**Background**

Machine shops and packing lines need an industrial robot arm with six axes to load machine tools, move castings and stack pallets. The parts and their gripper weigh up to 50 kg together. Cells are tight, and the arm often reaches through a machine's door into coolant spray. A separate controller cabinet already exists.

**Goals**

- Carry 50 kg with a reach of 2,050 mm, from the vertical axis to the wrist centre.
- Bear 200 N m about each of the first two wrist axes and 120 N m about the tool axis.
- Reach 160°/s on the three main axes, 225°/s on the first two wrist axes and 330°/s at the tool.
- Turn ±150° on the base, bend the wrist ±110° and turn the tool a full turn each way.
- Return to a taught point within ±0.1 mm, approached from one side.
- Pass the straight wrist and forearm 800 mm deep through a round opening of 270 mm.
- Bring air and gripper signals through the arm to the elbow, and carry 10 kg of the user's equipment there.

**Constraints**

- 400 arms a year.
- Mass up to 720 kg.
- The turning frame and its drives stay within 400 mm of the vertical axis.
- Floor: four M20 bolts on a 420 mm square.
- Tool face: ISO 9409-1-80-6-M8.
- The cabinet supplies 400 V three-phase drive power, 24 V for brakes and 5 V for position sensors.
- With power lost, every axis holds its load and the arm still knows its position.
- The three main axes have mechanical end stops that bear full drive torque.
- Protection is IP54.
- Cables that flex in the base can be renewed with the arm bolted down.

The designer's answer:

**What the load asks of the joints**

The 200 N m wrist limit puts the payload's centre 200 / (50 × 9.81) = 0.41 m from the wrist centre. At full stretch that is 2.31 m from the shoulder axis (J2) and 1.40 m from the elbow axis (J3). Link masses are estimates: lower arm 124 kg, elbow 68 kg plus 10 kg of equipment, forearm and hand 32 kg.

- J2: payload 1,130 N m, plus links (124 × 0.35 + 78 × 0.91 + 32 × 1.6) × 9.81 = 1,620 N m; in all 2,750 N m.
- J3: payload 690 N m, forearm and hand about 210 N m; in all 900 N m.

**Decisions**

1. **An open chain, with the J3 drive on the elbow.** A parallel link could keep that drive at the shoulder. The motor and reducer weigh about 28 kg, so moving them saves 28 × 9.81 × 0.91 = 250 N m, 8% of J2's rating. That does not repay a rod and its bearings sweeping beside the arm. A balancer is also unnecessary, because J2 holds 2,750 N m within its continuous rating.

2. **Link lengths.** J2 stands 150 mm off the vertical axis, the lower arm is 910 mm and the wrist centre lies 980 mm out and 150 mm up from J3. Reach is 150 + 910 + √(980² + 150²) = 2,051 mm.

3. **Wrist motors behind the elbow.** Motors near the wrist would avoid long shafts, but their power wires would cross a forearm that turns ±360°, in coolant. Three 80 mm motors therefore sit behind the gear case. J4 is driven there. J5 and J6 are driven through two nested tubes, 28 and 19.05 mm in diameter, and bevel gears. The tubes turn at up to 2,590 and 2,370 rpm; their estimated whirling speeds are 5,500 and 3,900 rpm. The price is more gear play and coupled axes, which the controller must correct.

4. **A hollow J1, and J2 and J3 driven on their axes.** A motor on the J1 axis would block the cables. It stands to one side instead and drives a hollow reducer through 22, 41 and 58 teeth of module 3. The harness rises through a 56 mm bore. At J2 and J3 the motor sits on the axis on one side, and the harness enters or leaves the lower arm on the other.

5. **Drives.** All six motors have a brake and an absolute encoder. Cycloidal reducers bring their own main bearings.

| Axis | Motor | Ratio | Rated, N m | Needed, N m | Speed |
|---|---|---|---|---|---|
| J1 | 4.5 kW | 95 | 1,960 | acceleration only | 180°/s |
| J2 | 4.5 kW | 129 | 3,070 | 2,750 | 180°/s |
| J3 | 3 kW | 121 | 1,225 | 900 | 180°/s |
| J4 | 1 kW | 79 | 225 | 200 | 255°/s |
| J5 | 1 kW | 78 | 220 | 200 | 255°/s |
| J6 | 1 kW | 56 | 137 | 120 | 370°/s |

   J2's brake holds 35 × 129 = 4,500 N m. The J4 reducer alone carries the forearm, so it is ordered with tapered rollers for 3,600 N m momentary. J3's whole peak torque is 3,060 N m.

6. **The turning radius.** The J2 motor lies across the frame and is its outermost point. I work to 360 mm, so that leads and guards keep some room inside the 400 mm. The J1 motor's long housing would reach about 377 mm here. The short build, 220 mm behind its flange, reaches 358 mm.

7. **Iron below, aluminium above.** Base and swivel frame are cast iron; the lower arm is ductile iron with 12 mm walls. An aluminium lower arm would relieve J2 by only about 200 N m and have under half the stiffness in the same section. Elbow housing, forearm, wrist body and tilting housing are A356 in the T6 condition, since their weight acts at 0.9 m or more from J2.

8. **End stops.** J1 and J2 meet 45 mm pins of S355 in urethane sleeves. J2's peak torque and the loaded arm put about 52 kN on its pin, an estimated 2.8 kN m of bending. The pin yields at 335 × π × 45³ / 32 = 3.0 kN m. In a runaway it bends and is renewed. J3 meets two 60 × 40 mm urethane buffers.

9. **Harness.** In the base, 720 and 790 mm of free cable take J1's ±165°, at most 229° a metre. Clamps at both ends of the lower arm separate the J2 and J3 loops. No wire runs beyond the elbow; the user's air and signal sockets are on the motor plate. A battery board on the connector plate feeds the encoders when the supply is off.

10. **Sealing.** Lip seals close the turning joints, and O-rings, gaskets or sealant the fixed ones. Seals at both ends of the drive tubes keep the forearm free of grease.

**Making, at 400 a year**

- Links, duct covers, gear cover and battery box: sand castings. Cores form the gear rooms and cable ways; the usual draft is 1.5°, and machined faces carry 3 mm of stock.
- Spur gears: 16MnCr5, turned, hobbed and case-hardened. Flanks are not ground, so teeth are cut thin to allow for growth in the quench.
- Bevel gears: milled teeth; picked shims set their contact.
- Drive tubes: drawn 42CrMo4, with a broached spline in each end.
- Flat covers, duct plates and retainers: laser-cut S235.
- Bought: motors, reducers, bearings, seals, buffers, clamps and connectors.

**Assembly**

1. Fit the J1 reducer and centre gear to the base. Lower the swivel frame on, with its idler and cable sleeve, and bolt it to the carrier.
2. Add the grease pan and seal from below, then the J1 pinion and motor.
3. Fit the J2 reducer, motor and lower arm, then the elbow with its J3 drive.
4. Fit the forearm with the J4 reducer. The J5 and J6 wheels, the outer drive tube, the J4 shaft and the motor plate follow from behind, and the inner tube from the front.
5. Build and shim the wrist on a bench. Slide it on to both splines and tighten four M10 screws, which lean 8° so that a straight driver clears the forearm.
6. Fit the wrist motors and duct plates, draw in the harness and close the covers.

**Service**

- A 136 × 64 mm hatch in the drum gives access to the J1 cable loops and sleeve seal with the robot bolted down.
- Grease plugs are M10×1.

**Check against the brief**

- Payload and reach: met by calculation, 50 kg and 2,051 mm.
- Wrist moments: J6 met, 137 for 120 N m. J4 and J5 have 225 and 220 for 200 N m, but at an assumed 85% efficiency and without the hand's own weight; these have to be worked out, and the ratios raised if they fall short.
- Speeds: the gearing gives 180, 255 and 370°/s for 160, 225 and 330°/s, but J2 under load isn't shown. Lifting the stretched arm at 160°/s takes 2,750 × 2.79 = 7.7 kW from a 4.5 kW motor; its torque at 3,440 rpm must be confirmed, or the motor enlarged.
- Travel: met, J1 ±165° for 150°, wrist bend ±125° for 110°, tool ±450° for 360°.
- Repeatability: to be tested. J1's two meshes have up to 0.44 mm of play as cut, about 0.3 mm at full reach, so only approaches from one side can hold ±0.1 mm.
- Opening of 270 mm, 800 mm deep: met. The J5 screw heads sweep a 241 mm circle round the forearm axis, and 926 mm lie ahead of the forearm's root.
- Air, signals and 10 kg at the elbow: provided, with M8 equipment threads; the load is in the sums above.
- Volume: the processes suit 400 a year; capacity is still to be confirmed.
- Mass: met, 640 kg of 720, with about 3 kg of harness besides.
- Turning radius: met, 358 mm of 400.
- Floor bolts and tool face: met, to the given patterns.
- Cabinet supply: motors, brakes and encoders take its three voltages. Its 5 kVA is less than J2's lift draws, so an energy store in the drives or a larger supply has to be worked out.
- Holding and position memory: provided; brake torques await the supplier's confirmation.
- End stops: J1's pin met, 4,900 / 0.22 = 22 kN, at most 1.8 of its 3.0 kN m. J2's has only 7% in hand on an estimated lever, and neither pin's iron boss is calculated; these sums come before release, with a stronger pin or boss if they fail. J3's buffers are to be tested.
- IP54: to be tested. The battery box screws rely on thread locker as their seal.
- Renewing base cables: to be tested. The hatch opens their room with the arm bolted down, but the harness is one piece and is renewed whole.

Weak spots still open:

- The trunk flexes on a tight radius at J3; its life is to be tested, and a short one means a wider loop and elbow cover.
- Large reducer seats need finishing to a gauge.
- The lower arm and duct covers may show small shrinkage voids; the arm's feeders must change until X-rays show it sound.
- The short J2 motor and the J4 bearing rating also depend on the supplier, whose answer isn't in yet.

design.py (build123d, millimetres) builds the pieces and their assembly, and ends with product, the parts list, where each made piece names the folder of its shop programs. Its other words: bodies: what moves as one, the first standing still; joins: how the copies of a body hold; joints: a tree, each at 0 in the pose drawn; couples: gears, screws, belts and cables; order: each copy with the way it comes from, and how far; show: about six seconds of the product at work; stands: false if it is held, hung or bolted down; mounted: what a wall, door or bench holds; yearly: how many are made in a year; spec: the ratings, loads, sizes and flows of such a product; drives: what moves each axis; tools: tool points with their payload; harnesses: wires and cables with their ends, holds and runs, cut to length; tolerances: datums, sizes and fits that matter, by piece. Part 1 of 5:

FILE: design.py
"""Six-axis handling arm: 50 kg payload, 2,050 mm reach."""
import math
from collections import namedtuple
from functools import cache

from build123d import *

# ---------------------------------------------------------------- axes
SHOULDER_X, SHOULDER_Z = -150, 600  # J2
ARM_LENGTH = 910  # J2 to J3
ARM_LEAN = 19
ARM_SWING = (-80, 135)  # J2, back and forward from upright
ELBOW_RISE = 150  # J3 up to the forearm's axis
FOREARM_REACH = 980  # J3 to the wrist centre
FLANGE_REACH = 160  # wrist centre to the tool face
ELBOW_X = SHOULDER_X + ARM_LENGTH * math.sin(math.radians(ARM_LEAN))
ELBOW_Z = SHOULDER_Z + ARM_LENGTH * math.cos(math.radians(ARM_LEAN))
WRIST_X, WRIST_Z = ELBOW_X - FOREARM_REACH, ELBOW_Z + ELBOW_RISE

# ---------------------------------------------------------------- shop sizes
DRAFT = 1.5  # degrees, on sand castings
LEAN = math.tan(math.radians(DRAFT))
PRESS = 0.011  # m5 or N7: a bearing or keyed gear sits so tight
SHRINK = 0.04  # a shaft or sleeve of 32 to 55 over its coupling or casting
DRIVE = 0.08  # the cable sleeve, or a seal that turns with its seat, is so much over size
SLIP = 0.04  # a pilot is so much under its bore
SNUG = 0.008  # g6: a pin that is drawn out for service is so much under its bore or bearing
SPIGOT = 0.015  # h6: the pilots of motors and reducers are so much under size
CIRCLED = 0.01  # H7 seats over 100 are beyond the boring head: they are finish-circled to a gauge
BOND = 0.02  # room for retaining compound
SHIM = 0.5  # each bevel gear stands on a shim, picked in steps of 0.05 to set its contact and backlash
LEAD_IN = 0.5  # chamfer on turned edges and on the mouths of seats
PRINT = 30  # a core runs so far out of its casting
STOCK = 3  # left on cast faces that are machined
PITCH = {3: 0.5, 4: 0.7, 5: 0.8, 6: 1, 8: 1.25, 10: 1.5, 12: 1.75, 16: 2, 20: 2.5}
CLEAR = {3: 3.4, 4: 4.5, 5: 5.5, 6: 6.6, 8: 9, 10: 11, 12: 13.5, 16: 17.5, 20: 22}
HEAD = {3: 5.5, 4: 7, 5: 8.5, 6: 10, 8: 13, 10: 16, 12: 18, 16: 24, 20: 30}
KEY_SIZE = {3: 2.5, 4: 3, 5: 4, 6: 5, 8: 6, 10: 8, 12: 10, 16: 14, 20: 17}

# ---------------------------------------------------------------- outer shapes; a corner is (x, y, radius)
FLOOR_BOLTS, FOOT_T, FOOT_PAD = 420, 26, 29
SOLE_T, SOLE_HALF, DRAIN_D, DRAIN_W, BASE_MOUTH, BASE_COVER_D, BASE_COVER_Z = 3, 238, 8, 24, 282, 318, 9
LEDGE_Z, LEDGE_BORE, PAN_D, PAN_T = (108, 127), 246, 276, 10  # the ledge under the J1 reducer and the pan that closes its grease room
DRUM_D, BASE_TOP, BOX_TOP, BOX_BACK = 362, 175, 160, 325
# The J1 cable loops and the sleeve's lip seal are renewed through a hatch in the drum, with the robot bolted down. The hatch's cover carries the loops' clamp
HATCH_Y, HATCH_Z, HATCH_W, HATCH_H, HATCH_COVER_W, HATCH_COVER_H = 190, 70, 136, 64, 176, 82
FOOT_HALF = [(-205, -50, 30), (-252, -95, 25), (-252, -155, 20), (-270, -178, 30), (-270, -270, 62), (-178, -270, 30), (-155, -252, 20),
             (-95, -252, 25), (-50, -205, 30), (50, -205, 30), (95, -255, 25), (205, -264, 200), (BOX_BACK + 20, -252, 0)]
BOX_HALF = [(100, -112, 0), (205, -132, 70), (256, -185, 50), (262, -247, 14), (BOX_BACK + 20, -247, 0)]
BOX_BEVEL = [(382, BOX_TOP), (412, BOX_TOP - 30), (412, BOX_TOP)]  # round the J1 axis: the lower arm, fully forward, passes over the box's rear corners
LIFT_BOSSES, LIFT_BOSS_D, LIFT_BOSS_TOP = [(290, -108), (290, 108)], 40, 212
LEVELLING_SCREWS = [(x, y) for x in (-204, 160, 236) for y in (-248, 248)]
FRONT_EYES = [(-216, -122), (-216, 122)]  # with the two bosses, four slings stand round the centre of mass

STOP_PIN_D, STOP_SOCKET, STOP_PIN_H, STOP_SLEEVE_D, STOP_BOSS_D, STOP_CORE_D, STOP_SEAT = 45, 64, 80, 57, 92, 36, 2
STOP_PIN_PLAY = 0.07  # e8, filled with retaining compound: a press fit would load the iron boss before any blow does
STOP_RADIUS, STOP_DOG, STOP_DOG_W = 220, [(-235, 221, 3), (-188, 221, 3), (-188, 262, 0), (-235, 262, 0)], 42  # J1: the pin behind, its dog in front
J2_STOP, J2_STOP_BOSS_D, J2_STOP_SUNK = (203, -76), 104, 8  # radius and angle from J2; the pin's boss is part of the leg and the barrel
STOP_OVERRUN, HEEL_LUG_R = 2, 220  # two radial faces of the arm's heel meet it square on, so many degrees past the range
BUFFER_D, BUFFER_H, BUFFER_M, BUFFER_STUD = 60, 40, 10, 12
LOWER_BUFFER, UPPER_BUFFER, UPPER_BUFFER_DIP = (-130, -119, 110), (-99, -112, 193), 12  # their seats, from J3; the upper one dips to face the arm's edge

SWIVEL_UNDER, DISC_UNDER, DISC_TOP = 238, 243, 326
DISC = [(-238, 0, 200), (-234, -70, 150), (-115, -196, 150), (178, -196, 12), (200, -75, 40), (301, -40, 40), (304, 0, 60), (297, 90, 50), (120, 205, 150), (-228, 180, 95)]
FORK_PADS, FORK_PAD_Z, FORK_PAD_Y = (-70, 150), 272, (-204, 208)
CHEEK_R, CHEEK_NEAR, CHEEK_FAR = 176, -42, 165
CHEEK_EYE_ANGLE, CHEEK_EYE_Y, EYE_PAD_H = 112, 68, 5  # the flat seat of a lifting eye
LEG = [(-165, 300, 0), (-40, 300, 0), (-40, DISC_TOP, 0), (-62, DISC_TOP, 20), (-62, 500, 0), (-262, 500, 0)]  # its back blends into the disc
LEG_RIBS, LEG_RIB_T, LEG_RIB_R = (120, 148, 176, 204), 20, 6  # radial ribs in the disc take the leg's load to the J1 carrier's ring: their angles, thickness and fillets
LEG_ROOM, LEG_ROOM_Y = [(-152, 296, 8), (-78, 296, 8), (-78, 432, 12), (-210, 432, 12)], (-22, 122)
BUTTRESS = [(-222, 300, 0), (-80, 300, 0), (-80, 520, 0), (-272, 520, 0), (-268, 368, 30), (-226, 335, 20)]
BUTTRESS_POCKET = [(-300, 345, 0), (-215, 345, 15), (-238, 440, 15), (-300, 462, 0)]
GUSSET, GUSSET_Y, GUSSET_WINDOW = [(-70, 300, 0), (170, 300, 0), (170, 430, 0), (120, 470, 60), (0, 670, 0), (-70, 670, 0)], (98, 118), (80, 385)
PEDESTAL_TOP, PEDESTAL_W = 455, 180
DUCT_FACE = -160  # the shoulder duct's plate lies here
DUCT_BOX = [(152, 316, 12), (282, 316, 12), (282, 450, 12), (152, 450, 12)]
DUCT_POCKET = [(182, 344, 12), (250, 344, 12), (250, 434, 12), (182, 434, 12)]
DUCT_PLATE_T, COVER_WALL = 6.35, 5
SHOULDER_COVER = [(-256, 508, 75), (-132, 470, 120), (-30, 332, 50), (280, 326, 24), (280, 452, 24), (112, 452, 70), (-114, 722, 100), (-256, 700, 88)]
SHOULDER_COVER_ROOF = [(-300, 44), (-55, 76), (150, 72), (320, 26)]  # along x, and the height there
ELBOW_COVER = [(-116, -118, 110), (114, -118, 110), (114, 40, 110), (8, 165, 200), (-56, 286, 36), (-142, 278, 28), (-96, 96, 70), (-116, 42, 90)]
ELBOW_COVER_ROOF = [(-150, 52), (-76, 100), (165, 96), (310, 44)]  # along z, and the height there
ELBOW_COVER_HIP = (200, 48, 27)  # beside the duct's ridge the roof falls away: its direction, its distance from J3 and its slope

# The lower arm lies along x from J2; y is toward its front, z away from the robot's middle plane.
ARM_PARTING, ARM_WALL = 118, 12
ARM_ROWS = [  # x, rear, front, front of the inner face, inner face, outer face
    (110, -122, 134, 88, 68, 186), (170, -128, 136, 88, 68, 186), (230, -128, 138, 92, 68, 186), (300, -112, 143, 116, 68, 186),
    (370, -93, 149, 146, 68, 186), (440, -73, 151, 148, 68, 186), (510, -56, 148, 144, 68, 182), (580, -47, 142, 136, 68, 174),
    (650, -45, 134, 130, 68, 167), (720, -54, 124, 120, 68, 163), (790, -75, 110, 106, 68, 160), (860, -88, 94, 90, 68, 156), (930, -88, 80, 76, 68, 152)]
SHOULDER_HUB = [(0, 55, 0), (168, 55, 0), (170, ARM_PARTING, 0), (166, 134, 25), (128, 155, 25), (0, 155, 0)]
ELBOW_HUB = [(0, 64, 0), (117, 64, 0), (119, ARM_PARTING, 0), (117, 156, 20), (106, 170, 6), (0, 170, 0)]
HEEL = [(0, 152, 110), (-72, 96, 10), (20, 0, 0), (20, -150, 0), (72, -174, 12), (126, -180, 16), (168, -140, 20), (200, -110, 0), (200, 60, 0), (182, 154, 14)]
HAND_HOLES, HAND_HOLE_D, HAND_COVER_D, HAND_COVER_T = [(296, 24), (580, 48)], 70, 100, 3.04  # in the inner face; their flush covers carry the harness clamps
ARM_STEP, ARM_STEP_Z = [(60, 200), (60, -200), (262, -200), (140, -5), (138, 200)], 151  # the outer face is set back here, for the duct
GATE_PAD_X, GREASE_ROOMS = -171, (120, 78)
ARM_PADS = [(218, 191, (40, -32)), (486, 189, (54, -6)), (678, 170, (68, 6))]  # x, top, the two y

# The elbow has its origin on J3.
BARREL_R, ELBOW_NEAR, CASE_FAR, BARREL_FAR, BULGE_FAR = 122, -58, 52, 165, 124
CASE_FRONT, CASE_BACK, NOSE_FACE, NOSE_D, BRIDGE_FACE = -128, 98, -164, 192, -174
CASE_SIDE = [(-100, 50, 0), (CASE_BACK + 20, 58, 0), (CASE_BACK + 20, 308, 0), (20, 332, 150), (CASE_FRONT, 332, 22), (CASE_FRONT, 85, 30)]
BULGE_SIDE = [(-20, 60, 0), (CASE_BACK + 20, 60, 0), (CASE_BACK + 20, 216, 0), (35, 216, 30)]
BRIDGE_SIDE = [(CASE_FRONT + 1, 142, 12), (-76, 142, 12), (-67, 205, 60), (-80, 331, 12), (CASE_FRONT + 1, 331, 22)]
BRIDGE_SLOPE = [(-70, 334), (-185, 334), (-185, 270), (-120, 316, 60)]
PLATE_FOOT = 56  # the motor plate's seat ends here
BARREL_RIB = [(-52, -138, 7), (0, -138, 7), (0, -90, 0), (-52, -90, 0)]
NOSE_RING, NOSE_CORE = 24, 146  # the ring that the J4 reducer is screwed to, and the room behind it

# Forearm and wrist have their origin at the wrist centre.
WRIST_JOINT, FOREARM_ROOT = 166, 766
COLLAR_FRONT, COLLAR_BACK, COLLAR_W, COLLAR_R = 143, 200, 102, 13
FOREARM_SKIN = [(WRIST_JOINT + 5, 43, 0), (215, 43, 0), (265, 48, 200), (660, 53, 40), (690, 70, 8), (708, 72, 3), (711, 81, 4), (FOREARM_ROOT, 82, 0)]
FOREARM_ROOM = [(WRIST_JOINT - PRINT, 22, 0), (200, 22, 10), (265, 37, 40), (670, 42, 30), (715, 24, 15), (FOREARM_ROOT + PRINT, 24, 0)]
FOREARM_PADS, FOREARM_PAD_Y, FOREARM_PAD_HOLES = (370, 556), 54, 20  # for the user's hose clamps
WRIST_HALF, NECK_W, NECK_H = 38, 72, 68
WRIST_HEAD = [(0, -WRIST_HALF, 0), (44, -WRIST_HALF, 0), (44, -5, 2), (76, -1, 5), (76, 20, 20), (70, WRIST_HALF, 0), (0, WRIST_HALF, 0)]
FORK_HALF, FORK_NEAR, FORK_FAR, FORK_FRONT = 40, -60, 62, -122
FORK_GAP = [(0, -FORK_HALF, 0), (47, -FORK_HALF, 0), (47, -7, 0), (79, -4, 6), (79, FORK_HALF, 0), (0, FORK_HALF, 0)]
FORK_NOSE = [(FORK_FRONT, 0, 0), (FORK_FRONT, 62, 0), (-100, 63, 4), (-96, 67, 4), (-70, 67, 10), (-48, 50, 0), (-48, 0, 0)]
NEAR_CHEEK = [(52, 54, 50), (-114, 42, 16), (-114, -42, 16), (52, -54, 50)]
FAR_RING_D, FAR_CHEEK, GEAR_COVER_H = 140, [(-24, 65), (-112, 26), (-112, -26), (-24, -65)], 33
BEND_RANGE = 125

# ---------------------------------------------------------------- bought drives; their sizes are those of their classes
Ring = namedtuple("Ring", "circle count m")  # a ring of screws
Key = namedtuple("Key", "w h length shaft hub")  # DIN 6885 A, with its depths in shaft and hub
KEYS = {"4x12": Key(4, 4, 12, 2.5, 1.8), "5x12": Key(5, 5, 12, 3, 2.3), "5x16": Key(5, 5, 16, 3, 2.3), "8x32": Key(8, 7, 32, 4, 3.3), "10x32": Key(10, 8, 32, 5, 3.3)}
BEARINGS = {"6004": (20, 42, 12), "6005": (25, 47, 12), "6802": (15, 24, 5), "6808": (40, 52, 7), "6810": (50, 65, 7), "6902": (15, 28, 7), "6907": (35, 55, 10)}
SMALL_BEARING = 25  # up to this bore the shop keeps them in stock

# A motor's flange face is z = 0 and its shaft points up; its sockets look along y. The oil seal in its flange keeps the gear grease from its brake.
Motor = namedtuple("Motor", "square body cap cap_h pilot pilot_h screws flange shaft reach key plug kg name")
MAIN_MOTOR = Motor(176, 195, 120, 40, 114.3, 8, Ring(200, 4, 12), 20, 32, 58, "10x32", 23, 27, "AC servo motor 180 frame, 400 V, 16 A, 4.5 kW, 28 N m, peak 71 N m, 4000 rpm, long pilot and keyed shaft 32 x 58 to order, shaft oil seal, 24 V brake of 35 N m, absolute encoder")
# The J2 motor lies across the swivel frame and sets its interference radius of 360: it is the short build of the J1 motor
SHOULDER_MOTOR = MAIN_MOTOR._replace(body=190, cap=84, cap_h=30, name=f"{MAIN_MOTOR.name} under a flat cap, short build")
ELBOW_MOTOR = Motor(130, 172, 84, 40, 110, 8, Ring(145, 4, 8), 14, 24, 50, "8x32", 23, 13, "AC servo motor 130 frame, 400 V, 8 A, 3 kW, 14 N m, peak 36 N m, 4000 rpm, long pilot and keyed shaft 24 x 50 to order, shaft oil seal, 24 V brake of 16 N m, absolute encoder")
WRIST_MOTOR = Motor(80, 118, 76, 28, 70, 5, Ring(90, 4, 6), 8, 15, 28, "5x16", 17, 4, "AC servo motor 80 frame, 400 V, 2.6 A, 1 kW, 3.4 N m, peak 10 N m, 5000 rpm, keyed shaft 15 x 28 to order, shaft oil seal, 24 V brake of 4.5 N m, absolute encoder")
MOTOR_SHOULDER, STATOR_SHARE, SOCKET_H = 6, 0.74, 14

# A reducer's output face is z = 0 and it lies below; step, rim_at and length are measured down from there.
Reducer = namedtuple("Reducer", "length step body rim rim_at rim_t rim_screws hub hub_screws through bore ratio torque kg")  # kg: case, carrier, input, a main bearing
REDUCERS = {
    "J1": Reducer(112, 12, 300, DRUM_D, 42, 25, Ring(336, 24, 12), 250, Ring(220, 9, 16), True, 124, 37, 1960, (12.5, 31, 8.3, 1.7)),
    "J2": Reducer(112, 9, 252, 296, 35, 28, Ring(275, 24, 10), 210, Ring(160, 18, 12), False, 50, 129, 3720, (8.7, 29, 1.1, 1.2)),
    "J3": Reducer(88, 8, 176, 208, 24, 20, Ring(192, 24, 8), 150, Ring(110, 12, 10), False, 40, 121, 1225, (3.1, 10.5, 0.53, 0.42)),
    "J4": Reducer(76, 8, 160, NOSE_D, 34, 20, Ring(176, 16, 6), 120, Ring(100, 9, 8), True, 60, 37, 265, (2.7, 4.3, 1.6, 0.7)),
    "J5": Reducer(55, 6, 112, 136, 27, 28, Ring(124, 12, 5), 94, Ring(80, 9, 6), True, 22, 46, 245, (1.5, 2.6, 0.18, 0.11)),
    "J6": Reducer(41, 3, 98, 122, 8, 18, Ring(110, 12, 5), 80, Ring(64, 12, 6), False, 22, 37, 137, (0.9, 1.4, 0.13, 0.07))}
J4_BEARING, J4_TILTING = (150, 16), (1800, 3600)  # outside diameter and width; N m allowed in service and for a moment
HUB_RECESS, REDUCER_SEAT = 4, 29  # a link sits so deep on its reducer's carrier, and a case in its barrel

# ---------------------------------------------------------------- gears
Gear = namedtuple("Gear", "module teeth start end")  # the teeth run from start to end along the piece
CENTRE_TEETH, J1_IDLER_TEETH, J1_PINION_TEETH = Gear(3, 58, 0, 28), Gear(3, 41, 0, 28), Gear(3, 22, 17, 49)
J4_WHEEL_TEETH, J4_PINION_TEETH = Gear(2, 68, 0, 14), Gear(2, 32, 4, 20)
J5_WHEEL_TEETH, J5_PINION_TEETH = Gear(1.5, 52, 43, 55), Gear(1.5, 40, 31, 45)
J6_WHEEL_TEETH, J6_PINION_TEETH = Gear(1.5, 36, 92, 103), Gear(1.5, 24, 10, 23)
SIDE_TEETH, SIDE_IDLER_TEETH = Gear(1.5, 25, 8, 20), Gear(1.5, 27, 0, 13)
Bevel = namedtuple("Bevel", "module teeth mate front")  # the apex is the origin; front: from there to the toe's face
MITRE, BEND_PINION, BEND_WHEEL = Bevel(2, 18, 18, 13.5), Bevel(2, 24, 32, 26), Bevel(2, 32, 24, 18.5)
# Flanks run as hardened, not ground. A spur tooth is hobbed thin by its running play and by all that the quench can make its gear grow: a mesh has
# 0.07 to 0.08 module of backlash as cut, and 0.04 module or more as hardened. A bevel pair's backlash is set by its shims
PRESSURE_ANGLE, TOOTH_PLAY, QUENCH_GROWTH = 20, 0.02, 0.001  # the play in modules, the growth as a share of the diameter
SPLINE_THINNING, BEVEL_THINNING = 0.025, 0.04
BEVEL_SLOT = 1.7  # the narrowest tooth gap of a bevel gear
# The two drive shafts are tubes with an involute spline in each end, and touch only the gears that they join. They would whirl at
# 3,900 rpm (inner) and 5,500 rpm, and run at 2,370 and 2,590 at most. The splines are packed with moly paste.
SHAFT_D, MITRE_BORE, TUBE_D, TUBE_BORE, INNER_D, INNER_BORE = 15, 12, 28, 22.2, 19.05, 11.65
BEND_SPLINE, J5_SPLINE = Gear(0.8, 29, 134, 148), Gear(0.8, 29, 0, 14)
TWIST_SPLINE, J6_SPLINE = Gear(0.8, 16, 160, 170), Gear(0.8, 16, 5, 15)
CHIP_GROOVE_W, CHIP_GROOVE_OVER = 5, 0.4  # the broach runs out into an undercut behind each socket, so much larger than its teeth
RUN_OUT, TUBE_NECK, INNER_NECK, RELIEF_D = 11, 21, 10.6, 14.4  # the hob's room behind a spline; a 15 shaft beside its seats, and over its spline
MITRE_BACK, BEND_WHEEL_BACK, BEND_WHEEL_DISH = 28, 34, 21


def centres(*gears):
    return sum(a.module * (a.teeth + b.teeth) / 2 for a, b in zip(gears, gears[1:]))


def polar(radius, angle):
    return radius * math.cos(math.radians(angle)), radius * math.sin(math.radians(angle))


J1_TRAIN_ANGLE, J6_MOTOR_ANGLE = 7, 250
J1_IDLER_AT = polar(centres(CENTRE_TEETH, J1_IDLER_TEETH), J1_TRAIN_ANGLE)
J1_MOTOR_AT = polar(centres(CENTRE_TEETH, J1_IDLER_TEETH, J1_PINION_TEETH), J1_TRAIN_ANGLE)
J1_FACE, J1_ROOM, J1_GEARS_Z = SWIVEL_UNDER + HUB_RECESS, (260, 306), 267
J1_PINION_Z, J1_COUPLING_Z, SLEEVE_Z, SLEEVE_SHOULDER, SLEEVE_TOP = J1_ROOM[0] - 12, 355, 94, 309, DISC_TOP + 8
J2_STOP_AT = (SHOULDER_X + polar(*J2_STOP)[0], SHOULDER_Z + polar(*J2_STOP)[1])
REAR_LUG, FRONT_LUG = (J2_STOP[1] - 90 - end - math.copysign(STOP_OVERRUN + math.degrees(math.asin(STOP_SLEEVE_D / 2 / J2_STOP[0])), end) for end in ARM_SWING)  # angles on the arm
HEEL_LUGS = [HEEL[2], (-10, -160, 0), (*polar(172, REAR_LUG), 20), (*polar(HEEL_LUG_R, REAR_LUG), 9), *HEEL[5:],
             (*polar(HEEL_LUG_R, FRONT_LUG), 9), (*polar(172, FRONT_LUG), 20), (60, 148, 0)]  # the heel's inner half
J2_FACE, J2_MOTOR_Y = -SHOULDER_HUB[0][1] - HUB_RECESS, 82
J3_FACE, J3_MOTOR_Y = -ELBOW_HUB[0][1] - HUB_RECESS, 42
SHOULDER_FLOOR, ELBOW_FLOOR, SHOULDER_MOUTH, ELBOW_MOUTH = 82, 88, 190, 156  # in the lower arm's hubs
HUB_SEALS, HUB_SEAL_SEAT = (206, 180), 3  # axial lip seals between these hubs and the duct plates
J4_FACE, J4_GEARS_X, CASE_ROOM_FRONT, QUILL_COUPLING_X = FOREARM_ROOT - FOREARM_REACH - HUB_RECESS, -108, -113, 50
J5_WHEEL_X, J6_WHEEL_X, CASE_WEB, MOTOR_PLATE_T = 19, -8, (38, 54), 14
J5_FACE, J6_FACE = WRIST_HALF - 3, -FLANGE_REACH + 12
WRIST_MOTOR_ANGLES = (90, 0, J6_MOTOR_ANGLE)  # of J4, J5 and J6 round the forearm's axis, from y toward z
WRIST_MOTORS_AT = [polar(centres(*pair), angle) for pair, angle in zip(
    [(J4_WHEEL_TEETH, J4_PINION_TEETH), (J5_WHEEL_TEETH, J5_PINION_TEETH), (J6_WHEEL_TEETH, J6_PINION_TEETH)], WRIST_MOTOR_ANGLES)]
SIDE_IDLER_X, COUNTER_X = -centres(SIDE_TEETH, SIDE_IDLER_TEETH), -centres(SIDE_TEETH, SIDE_IDLER_TEETH, SIDE_TEETH)
CARTRIDGE_START, CARTRIDGE_LIP, SPACER_L, RETAINER_T = 27, 2, 17, 2.28
NECK_BEARINGS, TWIST_BEARINGS, NECK_SEAL_Z, SHAFT_START = (38, 95), (29, 105), 112, MITRE.front + 0.5
QUILL_L, END_PLAY = 195, 1  # end play takes up the lengths of castings and sawn shafts
TUBE_START, INNER_START = (spline.start - RUN_OUT + END_PLAY for spline in (BEND_SPLINE, TWIST_SPLINE))
TUBE_L = FOREARM_REACH + J5_WHEEL_X + J5_SPLINE.end + RUN_OUT - TUBE_START
INNER_L = FOREARM_REACH + J6_WHEEL_X + J6_SPLINE.end + RUN_OUT - INNER_START

# ---------------------------------------------------------------- the harness's way
PANEL_Z, PANEL_T, PANEL_W, PANEL_H = 81, 4.76, 370, 150
SOCKETS_AT, SOCKET_SCREWS, SOCKET_CUT = [(-72, 0), (-132, 0)], [(u, v) for u in (-16, 16) for v in (-51.5, 51.5)], (36, 84)  # heavy-duty housings of size 16B: screws at 32 x 103
EARTH_BAR_AT, EARTH_BAR, EARTH_WAYS, EARTH_PITCH, EARTH_BAR_SCREWS = (14, 0), (9, 96, 8), 9, 8, [(0, -42), (0, 42)]
BOARD_AT, BOARD_W, BOARD_H, BOARD_T, BOARD_SEAT = (124, 0), 76, 90, 1.6, 6  # the board stays on the plate, plugged in, when its lid comes off
BATTERY_BOX_AT, BATTERY_BOX, BATTERY_BOX_H, BATTERY_BOX_SEAT = (106, 0), [(-70, -60, 8), (70, -60, 8), (70, 60, 8), (-70, 60, 8)], 48, 30
BATTERY_BOX_SCREWS, BATTERY_LEAD = [(u, v) for u in (-63, 63) for v in (-53, 53)], (16.5, 68, 10)  # the gland's hole: diameter and place
GASKET_T, GASKET_GAP = 1, 0.8  # free, and squeezed
BOARD_HOLES = [(u, v) for u in (-33, 33) for v in (-40, 40)]
CELLS_AT = (25, 4)
HOLDER_PEGS = [(side * 23.25, v - side * 6) for v in CELLS_AT for side in (-1, 1)]
TUNNEL, TUNNEL_Z = [(100, -92, 0), (205, -112, 40), (272, -165, 15), (BOX_BACK + PRINT, -165, 0)], (24, 138)
CLIP_D, LEAD_CLIP_D, J6_CLIP_D, BASE_CLIP_D = 18, 14, 8, 23
GUSSET_CLIP, BULGE_CLIP, PLATE_CLIP, EARTH_AT = (100, 455), (66, 180), (78, -68), (STOP_RADIUS + 38, 0, 68)
SLEEVE_BUNG_HOLES = [(CLIP_D, 12, 0), (LEAD_CLIP_D, -13, 0)]  # diameter and place
SHOULDER_INLET, SHOULDER_CLIP, ELBOW_CLIP = (62, 385), (-16, 474, 43), (-42, 128, 25)  # a clip: x, z and its turn
CASE_CLIP = (66, 283)
USER_INLETS, USER_OUTLETS, BULKHEAD_L = [(-20, 20), (-20, -20)], [(104, 84), (72, 84)], 22  # air and signals for the gripper, on the connector plate and on the motor plate
HATCH_POST_AT, HATCH_POST_L, ARM_POST_L = (20, 10), 60, 30  # clamps stand on spacers on their covers, clear of the cast walls
ELBOW_PASSAGE, ELBOW_PASSAGE_D = [(-94, BRIDGE_FACE - PRINT, 212), (-94, BRIDGE_FACE, 222), (-100, -110, 270), (-99, -48, 304), (-76, 2, 310), (-64, CASE_FAR - 12, 306)], 32


# ---------------------------------------------------------------- sketches and bodies
def outline(corners):
    """A polygon whose corners (x, y, radius) are rounded."""
    turn = sum(a[0] * b[1] - a[1] * b[0] for a, b in zip(corners, corners[1:] + corners[:1]))
    with BuildSketch() as sketch:
        Polygon(*[c[:2] for c in (corners if turn > 0 else corners[::-1])], align=None)
        for x, y, *radius in corners:
            if any(radius):
                fillet(sketch.vertices().sort_by_distance((x, y, 0))[0], radius[0])
    return sketch.sketch


def both_sides(half):
    return half + [(x, -y, r) for x, y, r in half[::-1]]


def disc(d, x=0, y=0):
    with BuildSketch() as sketch:
        with Locations((x, y)):
            Circle(d / 2)
    return sketch.sketch


def oblong(x0, x1, y0, y1, radius=0):
    return outline([(x0, y0, radius), (x1, y0, radius), (x1, y1, radius), (x0, y1, radius)])


def drafted(sketch, up, down=0, edge=0, draft=DRAFT):
    """A body that tapers away from its parting plane on both sides, with rounded rims."""
    halves = []
    for height in filter(None, (up, down)):
        with BuildPart() as half:
            extrude(sketch, height + 1, taper=draft)
            split(bisect_by=Plane.XY.offset(height), keep=Keep.BOTTOM)
            if edge:
                fillet(half.faces().sort_by(Axis.Z)[-1].edges(), edge)
        halves.append(half.part)
    return halves[0] + halves[1].mirror(Plane.XY) if down else halves[0]


def sideways(sketch, near, far, edge=0):
    """A side view (x, z), drafted from the middle plane to y = near and y = far."""
    return Plane.XZ * drafted(sketch, -near, far, edge) if near else (Plane.XZ * drafted(sketch, far, 0, edge)).mirror(Plane.XZ)


def cast_square(w, h, radius):
    """A rounded rectangle whose sides lean in from its middle line."""
    top = w / 2 - h / 2 * LEAN
    return outline([(w / 2, 0, 0), (top, h / 2, radius), (-top, h / 2, radius), (-w / 2, 0, 0), (-top, -h / 2, radius), (top, -h / 2, radius)])


def frame(origin, z, x=None):
    return Plane(origin, x_dir=x or [BACK, FAR, UP][list(z).index(0)], z_dir=z)


def spun(plane, angle):
    return Plane(plane.origin, x_dir=plane.x_dir.rotate(Axis((0, 0, 0), plane.z_dir), angle), z_dir=plane.z_dir)


def flipped(plane):
    return Plane(plane.origin, x_dir=plane.x_dir, z_dir=-plane.z_dir)


def round_of(ring):
    """The places of a ring of screws; nine stand in threes, between a reducer's three cranks."""
    if ring.count == 9:
        return [polar(ring.circle / 2, group + step) for group in (60, 180, 300) for step in ((-15, 0, 15) if ring.m > 12 else (-20, 0, 20))]
    return [polar(ring.circle / 2, (k + 0.5) * 360 / ring.count) for k in range(ring.count)]


UP, DOWN, NEAR, FAR, FRONT, BACK = (0, 0, 1), (0, 0, -1), (0, -1, 0), (0, 1, 0), (-1, 0, 0), (1, 0, 0)
MIDDLE = [(0, 0)]

# ---------------------------------------------------------------- machined features; a plane's z looks out of the metal
Bore = namedtuple("Bore", "name plane d depth cored at lead_in", defaults=(0, MIDDLE, LEAD_IN))  # a seat; cored: the hole that is there before
Recess = namedtuple("Recess", "name plane d depth cored at lead_in", defaults=(0, MIDDLE, 0))  # a counterbore or spot face
Drill = namedtuple("Drill", "name plane at d depth ream", defaults=(False,))
Tap = namedtuple("Tap", "name plane at m depth drilled pitch", defaults=(0, 0))
Slot = namedtuple("Slot", "name plane start end width depth")
Mouth = namedtuple("Mouth", "name plane d at lead_in", defaults=(MIDDLE, LEAD_IN))  # the lead-in of a seat that lies deep, or is bored from its other end


def tap_drill(tap):
    pitch = tap.pitch or PITCH[tap.m]
    return round(tap.m - pitch + 0.01, 1), tap.drilled or tap.depth + 2 * pitch


def drill_point(d):
    return d / 2 / math.tan(math.radians(59))


def machine(cuts):
    """Takes the features out of the part that is being built: first the seats, then the holes."""
    seats, holes = [], []
    for cut in cuts:
        if isinstance(cut, Slot):
            with BuildSketch() as slot:
                SlotCenterPoint((Vector(cut.start) + Vector(cut.end)) / 2, cut.end, cut.width)
            extrude(cut.plane * slot.sketch, cut.depth, dir=-cut.plane.z_dir, mode=Mode.SUBTRACT)
            continue
        if isinstance(cut, Tap):
            d, depth = tap_drill(cut)
            side = [(cut.m / 2, 0), (cut.m / 2, -cut.depth), (d / 2, -cut.depth), (d / 2, -depth), (0, -depth - drill_point(d))]
        elif isinstance(cut, Drill):
            side = [(cut.d / 2, 0), (cut.d / 2, -cut.depth), (0, -cut.depth - drill_point(cut.d))]
        elif isinstance(cut, Mouth):
            side = [(cut.d / 2 + cut.lead_in, 0), (cut.d / 2 - 1, -cut.lead_in - 1), (0, -cut.lead_in - 1)]
        else:
            side = [(cut.d / 2 + cut.lead_in, 0)] * bool(cut.lead_in) + [(cut.d / 2, -cut.lead_in), (cut.d / 2, -cut.depth), (0, -cut.depth)]
        hole = Solid.revolve((Plane.XZ * outline([(0, 0), *side])).face(), 360, Axis.Z)
        (holes if isinstance(cut, (Tap, Drill)) else seats).extend(cut.plane.location * Pos(*spot) * hole for spot in cut.at)
    for features in filter(None, (seats, holes)):
        add(features, mode=Mode.SUBTRACT)


def port(name, at, way, drilled, m=10):
    """A fine thread for a socket plug."""
    return Tap(name, frame(at, way), MIDDLE, m, m + 3.5, drilled, 1 if m == 10 else 1.5)


def zero_hole(at, way):
    """One of a pair on the two links of a joint: a gauge with two pins enters both only at the axis's zero."""
    return Drill("zeroing hole", frame(at, way), MIDDLE, 6, 8, True)


def stop_socket(plane, sunk=STOP_SEAT, cored_through=False):
    return [Recess("stop sleeve seat", plane, STOP_SLEEVE_D + 3, sunk, STOP_CORE_D), Bore("stop pin socket", plane.offset(-sunk), STOP_PIN_D, STOP_SOCKET, STOP_CORE_D * cored_through)]


def motor_cord(motor):
    return 1.5 if motor is WRIST_MOTOR else 2


def motor_gland(motor, plane, cored=0, at=MIDDLE):
    """The room for an O-ring round a motor's pilot; the flange squeezes it by a fifth."""
    return Recess("O-ring gland", plane, motor.pilot + 2.8 * motor_cord(motor), 0.8 * motor_cord(motor), cored, at)


def motor_mouth(motor, plane, at=MIDDLE):
    return Mouth("motor pilot", plane.offset(-0.8 * motor_cord(motor)), motor.pilot, at)


def keyseat(key, d, middle):
    """A closed keyway on the +x side of a shaft along z."""
    key = KEYS[key]
    half = (key.length - key.w) / 2
    return Slot("keyway", Plane.YZ.offset(d / 2 + 1), (0, middle - half), (0, middle + half), key.w, key.shaft + 1)


# ---------------------------------------------------------------- turned pieces
Turned = namedtuple("Turned", "outside inside", defaults=((),))  # points (diameter, z), z rising
Keyway = namedtuple("Keyway", "key bore")  # through a hub, on its +x side


def steps(start, *lands, hole=False, edge=LEAD_IN):
    """A stepped profile from lands (diameter, up to z), with its outer corners broken."""
    way, points = (1 if hole else -1), []
    for k, (d, end) in enumerate(lands):
        first, last = (not 0 <= n < len(lands) or way * (lands[n][0] - d) > 2 * edge + 0.1 for n in (k - 1, k + 1))
        points += [(d + 2 * way * edge, start), (d, start + edge)] if first else [(d, start)]
        points += [(d, end - edge), (d + 2 * way * edge, end)] if last else [(d, end)]
        start = end
    return points


def bores(start, *lands, edge=LEAD_IN):
    return steps(start, *lands, hole=True, edge=edge)


def section(piece):
    inside = piece.inside or [(0, piece.outside[0][1]), (0, piece.outside[-1][1])]
    return Plane.XZ * outline([(d / 2, z) for d, z in [*piece.outside, *inside[::-1]]])


def broach(keyway):
    key = KEYS[keyway.key]
    extrude(oblong(0, keyway.bore / 2 + key.hub, -key.w / 2, key.w / 2), 150, both=True, mode=Mode.SUBTRACT)


def cut_groove(d, z, width):
    revolve(Plane.XZ * oblong(d / 2, d, z, z + width), Axis.Z, mode=Mode.SUBTRACT)


def tip_d(gear):
    return gear.module * (gear.teeth + 2)


def tooth_thinning(gear):
    if gear in (BEND_SPLINE, J5_SPLINE, TWIST_SPLINE, J6_SPLINE):
        return SPLINE_THINNING
    return round(gear.module * (TOOTH_PLAY + QUENCH_GROWTH * gear.teeth * math.tan(math.radians(PRESSURE_ANGLE))) + 0.005, 2)


def gap_angle(module, teeth, radius, thinning):
    """Half the angle of an involute tooth gap at a radius."""
    pressure = math.radians(PRESSURE_ANGLE)
    roll = math.acos(min(1, module * teeth / 2 * math.cos(pressure) / radius))
    return (math.pi / 2 + thinning / module) / teeth - (math.tan(pressure) - pressure) + math.tan(roll) - roll


def cut_teeth(gear):
    pitch = gear.module * gear.teeth / 2
    root, tip = pitch - 1.25 * gear.module, pitch + 1.15 * gear.module
    low = max(pitch * math.cos(math.radians(PRESSURE_ANGLE)), root + 0.3 * gear.module)
    flank = [polar(r, 180 / gear.teeth - math.degrees(gap_angle(gear.module, gear.teeth, r, tooth_thinning(gear)))) for r in (low + (tip - low) * k / 4 for k in range(5))]
    flank = [Vector(p).rotate(Axis.Z, -180 / gear.teeth) for p in flank]
    foot = Vector(root, flank[0].Y + 0.3 * gear.module)
    with BuildSketch() as gap:
        with BuildLine():
            Spline(flank)
            TangentArc(flank[0], foot, tangent=(-1, 0.05))
            Line(foot, (root, 0))
            Line(flank[-1], (flank[-1].X, 0))
            mirror(about=Plane.XZ)
        make_face()
    with BuildSketch(Plane.XY.offset(gear.start)) as gaps:
        with PolarLocations(0, gear.teeth, 180 / gear.teeth):
            add(gap.sketch)
    extrude(gaps.sketch, gear.end - gear.start, dir=UP, mode=Mode.SUBTRACT)


def spline_hole(spline):
    """The corners of the broach for a spline's socket."""
    radii = [spline.module * (spline.teeth / 2 + height) for height in (-0.9, 0, 0.6, 1.2)]
    flank = [(r, 180 / spline.teeth - math.degrees(gap_angle(spline.module, spline.teeth, r, -SPLINE_THINNING))) for r in radii]
    return [polar(r, 360 * k / spline.teeth + side * half) for k in range(spline.teeth) for side in (-1, 1) for r, half in flank[::-side]]


def spline_depth(spline):
    return spline.end - spline.start + RUN_OUT + END_PLAY


def chip_groove_d(spline):
    return round(spline.module * (spline.teeth + 2.4) + CHIP_GROOVE_OVER, 1)


def bevel_heel(bevel, height):
    """Radius and z on the back cone, so many modules over the pitch circle."""
    cone = math.atan2(bevel.teeth, bevel.mate)
    return bevel.module * (bevel.teeth / 2 + height * math.cos(cone)), bevel.module * (bevel.mate / 2 - height * math.sin(cone))


def bevel_head(bevel, back):
    """The blank's profile from its toe to z = back."""
    (tip_r, tip_z), (root_r, root_z) = bevel_heel(bevel, 1), bevel_heel(bevel, -1.4)
    return [(2 * tip_r * bevel.front / tip_z, bevel.front), (2 * tip_r, tip_z), (2 * root_r, root_z), (2 * root_r, back)]


def bevel_flank(bevel):
    """One side of the tooth gap about +x, on the back cone, from root to tip; each point's line runs to the apex."""
    teeth = bevel.teeth / math.cos(math.atan2(bevel.teeth, bevel.mate))
    least = BEVEL_SLOT / 2 * bevel_heel(bevel, -1.2)[1] / bevel.front
    points = []
    for height in (-1.2, -1.05, -0.7, -0.3, 0, 0.3, 0.7, 1.2):
        radius = bevel.module * (teeth / 2 + height)
        least = max(least + 0.02, radius * math.sin(gap_angle(bevel.module, teeth, radius, BEVEL_THINNING)))
        r, z = bevel_heel(bevel, height)
        half = least if points else 0.55 * least
        points.append(Vector(math.sqrt(r**2 - half**2), half, z))
    return points


def cut_bevel_teeth(bevel):
    flank = bevel_flank(bevel)
    heel = flank + [Vector(p.X, -p.Y, p.Z) for p in flank[::-1]]
    back = Plane(heel[0], z_dir=(bevel.teeth, 0, bevel.mate))
    heel = [p * (back.origin.dot(back.z_dir) / p.dot(back.z_dir)) for p in heel]
    front, rear = ([p * share for p in heel] for share in (0.55, 1.08))
    sides = [[front[k - 1], front[k], rear[k], rear[k - 1]] for k in range(len(heel))]
    gap = Solid(Shell([Face(Wire.make_polygon(corners)) for corners in (front, rear, *sides)]))
    with PolarLocations(0, bevel.teeth, 180 / bevel.teeth):
        add(gap, mode=Mode.SUBTRACT)


# ---------------------------------------------------------------- the castings' outer bodies
@cache
def base_skin():
    with BuildPart() as skin:
        add(drafted(outline(both_sides(FOOT_HALF)), FOOT_T, edge=5, draft=4))
        add(drafted(outline(both_sides(BOX_HALF)), BOX_TOP, edge=6))
        split(bisect_by=Plane.YZ.offset(BOX_BACK), keep=Keep.BOTTOM)
        revolve(Plane.XZ * outline(BOX_BEVEL), Axis.Z, mode=Mode.SUBTRACT)
        r = DRUM_D / 2
        revolve(Plane.XZ * outline([(0, 0), (r + 19, 0), (r + 18, FOOT_T - 1), (r + 4, FOOT_T + 2, 13), (r, BASE_TOP), (0, BASE_TOP)]), Axis.Z)
        add(drafted(oblong(-HATCH_COVER_W / 2 - 5, HATCH_COVER_W / 2 + 5, 130, HATCH_Y + 2 * STOCK, 5), HATCH_Z + HATCH_COVER_H / 2 + 3))
        with GridLocations(FLOOR_BOLTS, FLOOR_BOLTS, 2, 2):
            add(drafted(disc(54), FOOT_PAD, draft=8))
        with Locations(*[(x, y, BOX_TOP - 10) for x, y in LIFT_BOSSES]):
            add(drafted(disc(LIFT_BOSS_D + 3), LIFT_BOSS_TOP - BOX_TOP + 10))
        split(bisect_by=Plane.XY.offset(SOLE_T))
        sole = offset(outline(both_sides(FOOT_HALF)), -4) & oblong(-300, BOX_BACK - 4, -SOLE_HALF, SOLE_HALF)
        extrude(sole - oblong(-DRAIN_W / 2, DRAIN_W / 2, BASE_MOUTH / 2, 300), SOLE_T)  # a channel drains the cover's recess
        add(drafted(disc(BASE_COVER_D + 10), BASE_COVER_Z, edge=3, draft=5), mode=Mode.SUBTRACT)
    return skin.part


def j2_stop_boss():
    return sideways(disc(J2_STOP_BOSS_D, *J2_STOP_AT), CHEEK_NEAR - 1, CHEEK_NEAR + J2_STOP_SUNK + STOP_SOCKET + 12)


@cache
def swivel_skin():
    x, y = J1_MOTOR_AT
    with BuildPart() as skin:
        extrude(Plane.XY.offset(DISC_UNDER - 1) * outline(DISC), DISC_TOP - DISC_UNDER + 2)
        fillet(skin.edges().filter_by(Plane.XY), 15)
        add(sideways(oblong(-400, 400, DISC_UNDER, DISC_TOP), -260, 260), mode=Mode.INTERSECT)
        extrude(Plane.XY.offset(SWIVEL_UNDER) * disc(DRUM_D), 20)
        for pad in FORK_PADS:
            add(sideways(oblong(pad - 26, pad + 26, DISC_UNDER + 1, DISC_TOP - 1, 10), *FORK_PAD_Y) - Solid.make_box(600, 290, 400, Plane((-300, -150, 0))))
        add(sideways(outline(STOP_DOG), -STOP_DOG_W / 2, STOP_DOG_W / 2))
        add(j2_stop_boss())
        add(sideways(disc(2 * CHEEK_R, SHOULDER_X, SHOULDER_Z), CHEEK_NEAR, 0, 3))
        add(sideways(disc(2 * CHEEK_R, SHOULDER_X, SHOULDER_Z), 0, CHEEK_FAR, 30))
        add(sideways(Pos(SHOULDER_X, SHOULDER_Z) * Rot(0, 0, CHEEK_EYE_ANGLE) * oblong(CHEEK_R - 20, CHEEK_R + EYE_PAD_H, -24, 24, 6), 0, CHEEK_EYE_Y + 24))
        add(sideways(outline(LEG), CHEEK_NEAR + 4, 140))
        add(sideways(outline(BUTTRESS), -8, 146, 6))
        extrude(Plane.XZ.offset(-62) * outline(BUTTRESS_POCKET), -58, mode=Mode.SUBTRACT)
        add(sideways(oblong(x - PEDESTAL_W / 2 - 2, x + PEDESTAL_W / 2 + 2, DISC_TOP - 14, PEDESTAL_TOP + 40, 24), y - PEDESTAL_W / 2, y + PEDESTAL_W / 2, 14)
            & Solid.make_box(400, 400, PEDESTAL_TOP, Plane((0, -200, 0))))
        add(sideways(outline(DUCT_BOX), DUCT_FACE, 0) - Solid.make_box(400, 8, DISC_TOP + 4, Plane((0, DUCT_FACE, 0))))
        add(Pos(0, DUCT_FACE, 0) * sideways(outline(DUCT_POCKET), 0, 88, 8), mode=Mode.SUBTRACT)
        extrude(Plane.XZ.offset(-GUSSET_Y[1]) * (outline(GUSSET) - disc(76, *GUSSET_WINDOW)), GUSSET_Y[1] - GUSSET_Y[0])
    return skin.part


def arm_beam(wall=0):
    lean = math.tan(math.radians(2 * DRAFT))
    sections = []
    for x, rear, front, inner_front, inner, outer in ARM_ROWS:
        rear, front, inner_front, inner, outer, r = rear + wall, front - wall, inner_front - wall, inner + wall, outer - wall, 14 - wall / 2
        below, above = lean * (ARM_PARTING - inner), lean * (outer - ARM_PARTING)
        corners = [(rear, ARM_PARTING, 0), (rear + below, inner, r), (inner_front, inner, r), (front, ARM_PARTING, 0), (front - above, outer, r), (rear + above, outer, r)]
        sections.append(Plane.YZ.offset(x) * outline(corners))
    with BuildPart() as beam:
        loft(sections)
    return beam.part

@cache
def arm_skin():
    with BuildPart() as skin:
        add(arm_beam())
        step = outline(ARM_STEP)
        loft([Pos(0, 0, ARM_STEP_Z) * step, Pos(16, 0, ARM_STEP_Z + 40) * step], mode=Mode.SUBTRACT)
        add(Pos(0, 0, ARM_PARTING) * (drafted(outline(HEEL), 35, edge=6) + drafted(outline(HEEL_LUGS), 8, 60, 6)))
        revolve(Plane.XZ * outline(SHOULDER_HUB), Axis.Z)
        revolve(Pos(ARM_LENGTH, 0) * (Plane.XZ * outline(ELBOW_HUB)), Axis((ARM_LENGTH, 0, 0), (0, 0, 1)))
        for x, top, (front, rear) in ARM_PADS[::2]:
            add(Pos(x, 0, top - 12) * drafted(oblong(-21, 21, rear - 18, front + 18, 12), 12, draft=20))
        x, top, pair = ARM_PADS[1]
        with Locations(*[(x, y, top - 12) for y in pair]):
            add(drafted(disc(32), 12, draft=20))
        add(Pos(0, 0, ARM_PARTING) * drafted(oblong(GATE_PAD_X - 9, -150, -26, 26), 7, 24))
        split(bisect_by=Plane.YZ.offset(GATE_PAD_X))
        for x, hub, d in zip((0, ARM_LENGTH), (SHOULDER_HUB, ELBOW_HUB), GREASE_ROOMS):
            add(Pos(x, 0, hub[0][1]) * drafted(disc(d), HUB_RECESS + 3, edge=3, draft=10), mode=Mode.SUBTRACT)
    return skin.part


def roof_edges(body):
    """Those of the rim are listed once, the creases twice."""
    return [e for f in body.faces() if f.normal_at().Z > 0.5 for e in f.edges()]


def cover_body(corners, roof, plane, edge, draft, wall=0, hip=None):
    """A duct cover on its rim, with a creased roof; with wall, the room in it."""
    with BuildSketch() as rim:
        add(outline(corners))
        if wall:
            offset(amount=-wall)
    with BuildPart() as body:
        extrude(rim.sketch, max(h for _, h in roof) + 2, taper=draft)
        ridge = [(u, h - wall, 60 * (0 < k < len(roof) - 1)) for k, (u, h) in enumerate(roof)]
        extrude(plane * outline(ridge + [(roof[-1][0], -5), (roof[0][0], -5)]), 900, both=True, mode=Mode.INTERSECT)
        if hip:
            way, distance, slope = hip
            fall = Plane(Rot(0, 0, way) * Pos(distance, 0, roof[1][1]) * Rot(0, slope, 0)).offset(-wall)
            split(bisect_by=fall, keep=Keep.BOTTOM)
            top = roof_edges(body)
            fillet([e for e in body.faces().filter_by(fall).edges() if top.count(e) == 2], 40 - wall)
        top = roof_edges(body)
        fillet([e for e in top if top.count(e) == 1], edge - wall)
    return body.part


@cache
def shoulder_cover_body(wall=0):
    return cover_body(SHOULDER_COVER, SHOULDER_COVER_ROOF, Plane.XZ, 14, 3, wall)


@cache
def elbow_cover_body(wall=0):
    return cover_body(ELBOW_COVER, ELBOW_COVER_ROOF, Plane.YZ, 18, 6, wall, ELBOW_COVER_HIP)


BUFFER_SEATS = [frame(LOWER_BUFFER, (0, -LEAN, -1)), frame(UPPER_BUFFER, Vector(BACK).rotate(Axis.Y, UPPER_BUFFER_DIP), FAR)]


def buffer_pocket():
    """It flares and is open below, so that the upper J3 buffer can bulge."""
    r = BUFFER_D / 2 + 4
    with BuildPart() as pocket:
        revolve(Plane.XZ * outline([(0, 0), (r, 0, 4), (r + 13, BUFFER_H), (0, BUFFER_H)]), Axis.Z, 180)
        extrude(pocket.faces().filter_by(Plane.XZ), BUFFER_D, dir=NEAR)
    return pocket.part


def buffer_boss():
    """Backs the lower J3 buffer with the bridge and the nose."""
    (x, y, z), r = LOWER_BUFFER, BUFFER_D / 2 + 1
    seat, under = z + y * LEAN, BRIDGE_SIDE[0][1]
    with BuildPart() as boss:
        add(sideways(outline([(x - r - 9, seat), (x + r + 9, seat), (x + r + 9, under + 12), (x + 10, under + 12), (x - r - 9, seat + 9)]), y - r - 2, 0))
        extrude(outline([(x - r - 2, -50), (x - r, y - r, r - 1), (x + r, y - r, r - 1), (x + r + 2, -50)]), 2 * under, mode=Mode.INTERSECT)
    return boss.part


@cache
def elbow_skin():
    with BuildPart() as skin:
        add(sideways(outline(BRIDGE_SIDE), BRIDGE_FACE, 0))
        extrude(Plane.YZ * outline(BRIDGE_SLOPE), -200, mode=Mode.SUBTRACT)
        add(BUFFER_SEATS[1] * buffer_pocket(), mode=Mode.SUBTRACT)
        add(sideways(outline(CASE_SIDE), ELBOW_NEAR, CASE_FAR, 8))
        add(sideways(outline(BULGE_SIDE), 0, BULGE_FAR, 10))
        split(bisect_by=Plane.YZ.offset(CASE_BACK), keep=Keep.BOTTOM)
        add(sideways(disc(2 * BARREL_R), ELBOW_NEAR + 4, 0))
        add(sideways(disc(2 * BARREL_R), 0, BARREL_FAR, 16))
        extrude(Plane.XZ * oblong(CASE_BACK, 200, PLATE_FOOT, 200), 200, both=True, mode=Mode.SUBTRACT)
        add(sideways(outline(BARREL_RIB), 0, BARREL_FAR - 20))
        add(buffer_boss())
        nose = outline([(NOSE_FACE, 0), (NOSE_FACE, NOSE_D / 2), (NOSE_FACE + NOSE_RING, NOSE_D / 2, 4), (NOSE_FACE + NOSE_RING + 6, 86, 4), (-82, 82, 6), (-78, 45), (-78, 0)])
        revolve(Pos(0, 0, ELBOW_RISE) * (Plane.XZ * nose), Axis((0, 0, ELBOW_RISE), (1, 0, 0)))
    return skin.part


@cache
def forearm_skin():
    with BuildPart() as skin:
        revolve(outline([(FOREARM_SKIN[0][0], 0, 0), *FOREARM_SKIN, (FOREARM_ROOT, 0, 0)]), Axis.X)
        collar = cast_square(COLLAR_W, COLLAR_W, COLLAR_R)
        loft([Plane.YZ.offset(WRIST_JOINT) * collar, Plane.YZ.offset(COLLAR_BACK - 8) * collar, Plane.YZ.offset(COLLAR_BACK + 6) * cast_square(70, 70, 30)], ruled=True)
        for x in FOREARM_PADS:
            add(drafted(oblong(x - 19, x + 19, -FOREARM_PAD_Y, FOREARM_PAD_Y, 5), 13, 13, 3))
    return skin.part


@cache
def wrist_skin():
    with BuildPart() as skin:
        revolve(outline(WRIST_HEAD), Axis.Y)
        neck, collar = cast_square(NECK_W, NECK_H, 22), cast_square(COLLAR_W, COLLAR_W, COLLAR_R)
        stations = [(10, neck), (COLLAR_FRONT - 22, neck), (COLLAR_FRONT - 3, cast_square(NECK_W + 10, NECK_H + 14, 34)), (COLLAR_FRONT, collar), (WRIST_JOINT, collar)]
        loft([Plane.YZ.offset(x) * section for x, section in stations], ruled=True)
    return skin.part


@cache
def fork_skin():
    with BuildPart() as skin:
        revolve(outline(FORK_NOSE), Axis.X)
        extrude(Plane.XZ * outline(NEAR_CHEEK), -FORK_NEAR)
        extrude(Plane.XZ.offset(-FORK_FAR) * (disc(FAR_RING_D) + outline(FAR_CHEEK)), FORK_FAR - FORK_HALF)
        extrude(oblong(-200, 200, FORK_NEAR, FORK_FAR), 100, both=True, mode=Mode.INTERSECT)
    return skin.part


@cache
def fork_gap():
    """What the wrist body sweeps as the fork tilts."""
    lean = math.radians(180 - BEND_RANGE)
    tip = (NECK_H / 2 + 2.5) / math.sin(lean)
    far = (-tip - 120 * math.cos(lean), 120 * math.sin(lean))
    with BuildPart() as gap:
        extrude(Plane.XZ * outline([(-tip, 0), far, (100, far[1]), (100, -far[1]), (far[0], -far[1])]), FORK_HALF, both=True)
        revolve(outline(FORK_GAP), Axis.Y)
    return gap.part


# ---------------------------------------------------------------- base
J1, J2, J3, J4, J5, J6 = REDUCERS.values()
FLOOR_HOLES = [(x * FLOOR_BOLTS / 2, y * FLOOR_BOLTS / 2) for x in (-1, 1) for y in (-1, 1)]
PANEL_SCREWS = [(u, v) for u in (-175, -62, 62, 175) for v in (-67, 67)]
PANEL, HATCH = frame((BOX_BACK, 0, PANEL_Z), BACK), frame((0, HATCH_Y, HATCH_Z), FAR)
HATCH_SCREWS, HATCH_SILL = [(u, v) for u in (-78, 78) for v in (-28, 0, 28)], HATCH_COVER_H / 2 + 1  # the seat is milled down to the sill


def clip_screw_x(d):
    return d / 2 + 8


LEDGE, PAN_SCREWS, J1_INLET_ANGLE = flipped(Plane.XY.offset(LEDGE_Z[0])), Ring(262, 12, 5), 150
PAN_SEAT = Recess("grease pan seat", LEDGE.offset(STOCK), PAN_D + 2, STOCK)
BASE_CUTS = [
    Bore("J1 reducer seat", Plane.XY.offset(BASE_TOP), J1.body + CIRCLED, 47, J1.body - 2 * STOCK),
    Recess("grease pan pilot", Plane.XY.offset(LEDGE_Z[1] + 1), LEDGE_BORE, LEDGE_Z[1] - LEDGE_Z[0] + 2, LEDGE_BORE - 2 * STOCK),
    Tap("J1 case screws", Plane.XY.offset(BASE_TOP), round_of(J1.rim_screws), 12, 25),
    *stop_socket(frame((STOP_RADIUS, 0, BOX_TOP), UP), cored_through=True),
    Tap("rear lifting eyes", Plane.XY.offset(LIFT_BOSS_TOP), LIFT_BOSSES, 16, 30),
    Recess("earth seat", frame(EARTH_AT, BACK).offset(6), 22, 6),
    Tap("connector plate screws", PANEL, PANEL_SCREWS, 6, 12),
    Tap("hatch cover screws", HATCH, HATCH_SCREWS, 6, 14)]
BASE_COVER_SCREWS, BASE_FLOOR_T = Ring(300, 6, 5), TUNNEL_Z[0] - BASE_COVER_Z
BASE_JIG = [
    Tap("cover screws", flipped(Plane.XY.offset(BASE_COVER_Z)), round_of(BASE_COVER_SCREWS), 5, BASE_FLOOR_T + 3),
    Tap("front lifting eyes", Plane.XY.offset(FOOT_T), FRONT_EYES, 16, FOOT_T + STOCK + 4),
    Tap("levelling screws", Plane.XY.offset(FOOT_T), LEVELLING_SCREWS, 8, FOOT_T + STOCK + 3),
    Drill("floor bolts", Plane.XY.offset(FOOT_PAD), FLOOR_HOLES, 22, FOOT_PAD + STOCK + 1),
    Drill("locating pins", Plane.XY.offset(FOOT_T), [(-164, -230), (-164, 230)], 12, FOOT_T + STOCK + 2, True)]
BASE_LAST_JIG = [
    Tap("grease pan screws", LEDGE, round_of(PAN_SCREWS), 5, 11),
    Tap("earth screw", frame(EARTH_AT, BACK), MIDDLE, 6, 13),
    port("J1 grease inlet", (*polar(DRUM_D / 2 + 1.7, J1_INLET_ANGLE), sum(LEDGE_Z) / 2), (*polar(1, J1_INLET_ANGLE), 0), 62),
    zero_hole((0, DRUM_D / 2 + 1, BASE_TOP - 15), FAR)]


def base_room():
    r, mouth, ledge, (floor, roof) = J1.body / 2 - STOCK, BASE_MOUTH / 2, LEDGE_BORE / 2 - STOCK, TUNNEL_Z
    under = LEDGE_Z[0] - STOCK
    with BuildPart() as room:
        extrude(Plane.XY.offset(floor) * outline(both_sides(TUNNEL)), roof - floor)
        extrude(Plane.XY.offset(under) * disc(J1.body + 30), roof, mode=Mode.SUBTRACT)
        pillar = outline([(0, floor), (44, floor), (36, floor + 8, 6), (STOP_BOSS_D / 2, 92, 20), (STOP_BOSS_D / 2, roof - 6, 6), (STOP_BOSS_D / 2 + 6, roof), (0, roof)])
        revolve(Pos(STOP_RADIUS, 0) * (Plane.XZ * pillar), Axis((STOP_RADIUS, 0, 0), UP), mode=Mode.SUBTRACT)  # leads the stop pin's load into roof and floor
        revolve(Plane.XZ * outline([(0, -PRINT), (mouth, -PRINT), (mouth, floor), (158, floor, 5), (158, under, 10), (ledge, under), (ledge, LEDGE_Z[1]), (r, LEDGE_Z[1]),
                                    (r, BASE_TOP + PRINT), (0, BASE_TOP + PRINT)]), Axis.Z)
        extrude(Plane.XY.offset(-PRINT) * disc(STOP_CORE_D, STOP_RADIUS), BOX_TOP + 2 * PRINT)
        extrude(HATCH.offset(PRINT) * oblong(-HATCH_W / 2, HATCH_W / 2, -HATCH_H / 2, HATCH_H / 2, 12), -PRINT - 70)
    return room.part


def make_base():
    with BuildPart() as base:
        add(base_skin())
        add(base_room(), mode=Mode.SUBTRACT)
        extrude(HATCH * oblong(-100, 100, -60, HATCH_SILL), 3 * STOCK, mode=Mode.SUBTRACT)
        machine([PAN_SEAT, *BASE_CUTS, *BASE_JIG, *BASE_LAST_JIG])
    return base.part


def base_cover_flat():
    with BuildSketch() as flat:
        Circle(BASE_COVER_D / 2)
        Circle(DRAIN_D / 2, mode=Mode.SUBTRACT)  # takes a plug that lets condensate out
        with Locations(*round_of(BASE_COVER_SCREWS)):
            Circle(CLEAR[5] / 2, mode=Mode.SUBTRACT)
    return flat.sketch


def make_base_cover():
    with BuildPart() as cover:
        extrude(base_cover_flat(), RETAINER_T)
    return cover.part


def hatch_cover_flat():
    with BuildSketch() as flat:
        RectangleRounded(HATCH_COVER_W, HATCH_COVER_H, 6)
        with Locations(*HATCH_SCREWS, HATCH_POST_AT):
            Circle(CLEAR[6] / 2, mode=Mode.SUBTRACT)
    return flat.sketch


def make_hatch_cover():
    with BuildPart() as cover:
        extrude(hatch_cover_flat(), PANEL_T)
    return cover.part


STOP_POST = Turned(steps(-STOP_SOCKET, (STOP_PIN_D - STOP_PIN_PLAY, STOP_PIN_H), edge=1.5))
STOP_POST_CUTS = [Tap("pulling thread", Plane.XY.offset(STOP_PIN_H), MIDDLE, 12, 20)]
STOP_SLEEVE_L, STOP_SLEEVE_BORE = STOP_PIN_H - 2, STOP_PIN_D - 1.4
GREASE_PAN = Turned(steps(0, (PAN_D, PAN_T), (LEDGE_BORE - 0.15, PAN_T + 4)), bores(0, (90, PAN_T), (80, PAN_T + 4)))  # its seal comes out downward; the spare is split, to pass the harness
SEAL_RETAINER_SCREWS = Ring(106, 4, 5)
GREASE_PAN_CUTS = [Drill("screw holes", flipped(Plane.XY), round_of(PAN_SCREWS), CLEAR[5], PAN_T + 1),
                   Tap("seal retainer screws", flipped(Plane.XY), round_of(SEAL_RETAINER_SCREWS), 5, 9.2)]


def make_stop_post():
    with BuildPart() as post:
        revolve(section(STOP_POST), Axis.Z)
        machine(STOP_POST_CUTS)
    return post.part


def make_stop_sleeve():
    with BuildPart() as sleeve:
        extrude(disc(STOP_SLEEVE_D) - disc(STOP_SLEEVE_BORE), STOP_SLEEVE_L)
    return sleeve.part


def make_grease_pan():
    with BuildPart() as pan:
        revolve(section(GREASE_PAN), Axis.Z)
        machine(GREASE_PAN_CUTS)
    return pan.part


def make_pan_gasket():
    with BuildPart() as gasket:
        with BuildSketch():
            Circle(PAN_D / 2)
            Circle(LEDGE_BORE / 2, mode=Mode.SUBTRACT)
            with Locations(*round_of(PAN_SCREWS)):
                Circle(CLEAR[5] / 2, mode=Mode.SUBTRACT)
        extrude(amount=GASKET_T)
    return gasket.part


def panel_taps(name, centres, spots, m):
    return Tap(name, Plane.XY.offset(PANEL_T), [(x + u, y + v) for x, y in centres for u, v in spots], m, PANEL_T + 2)
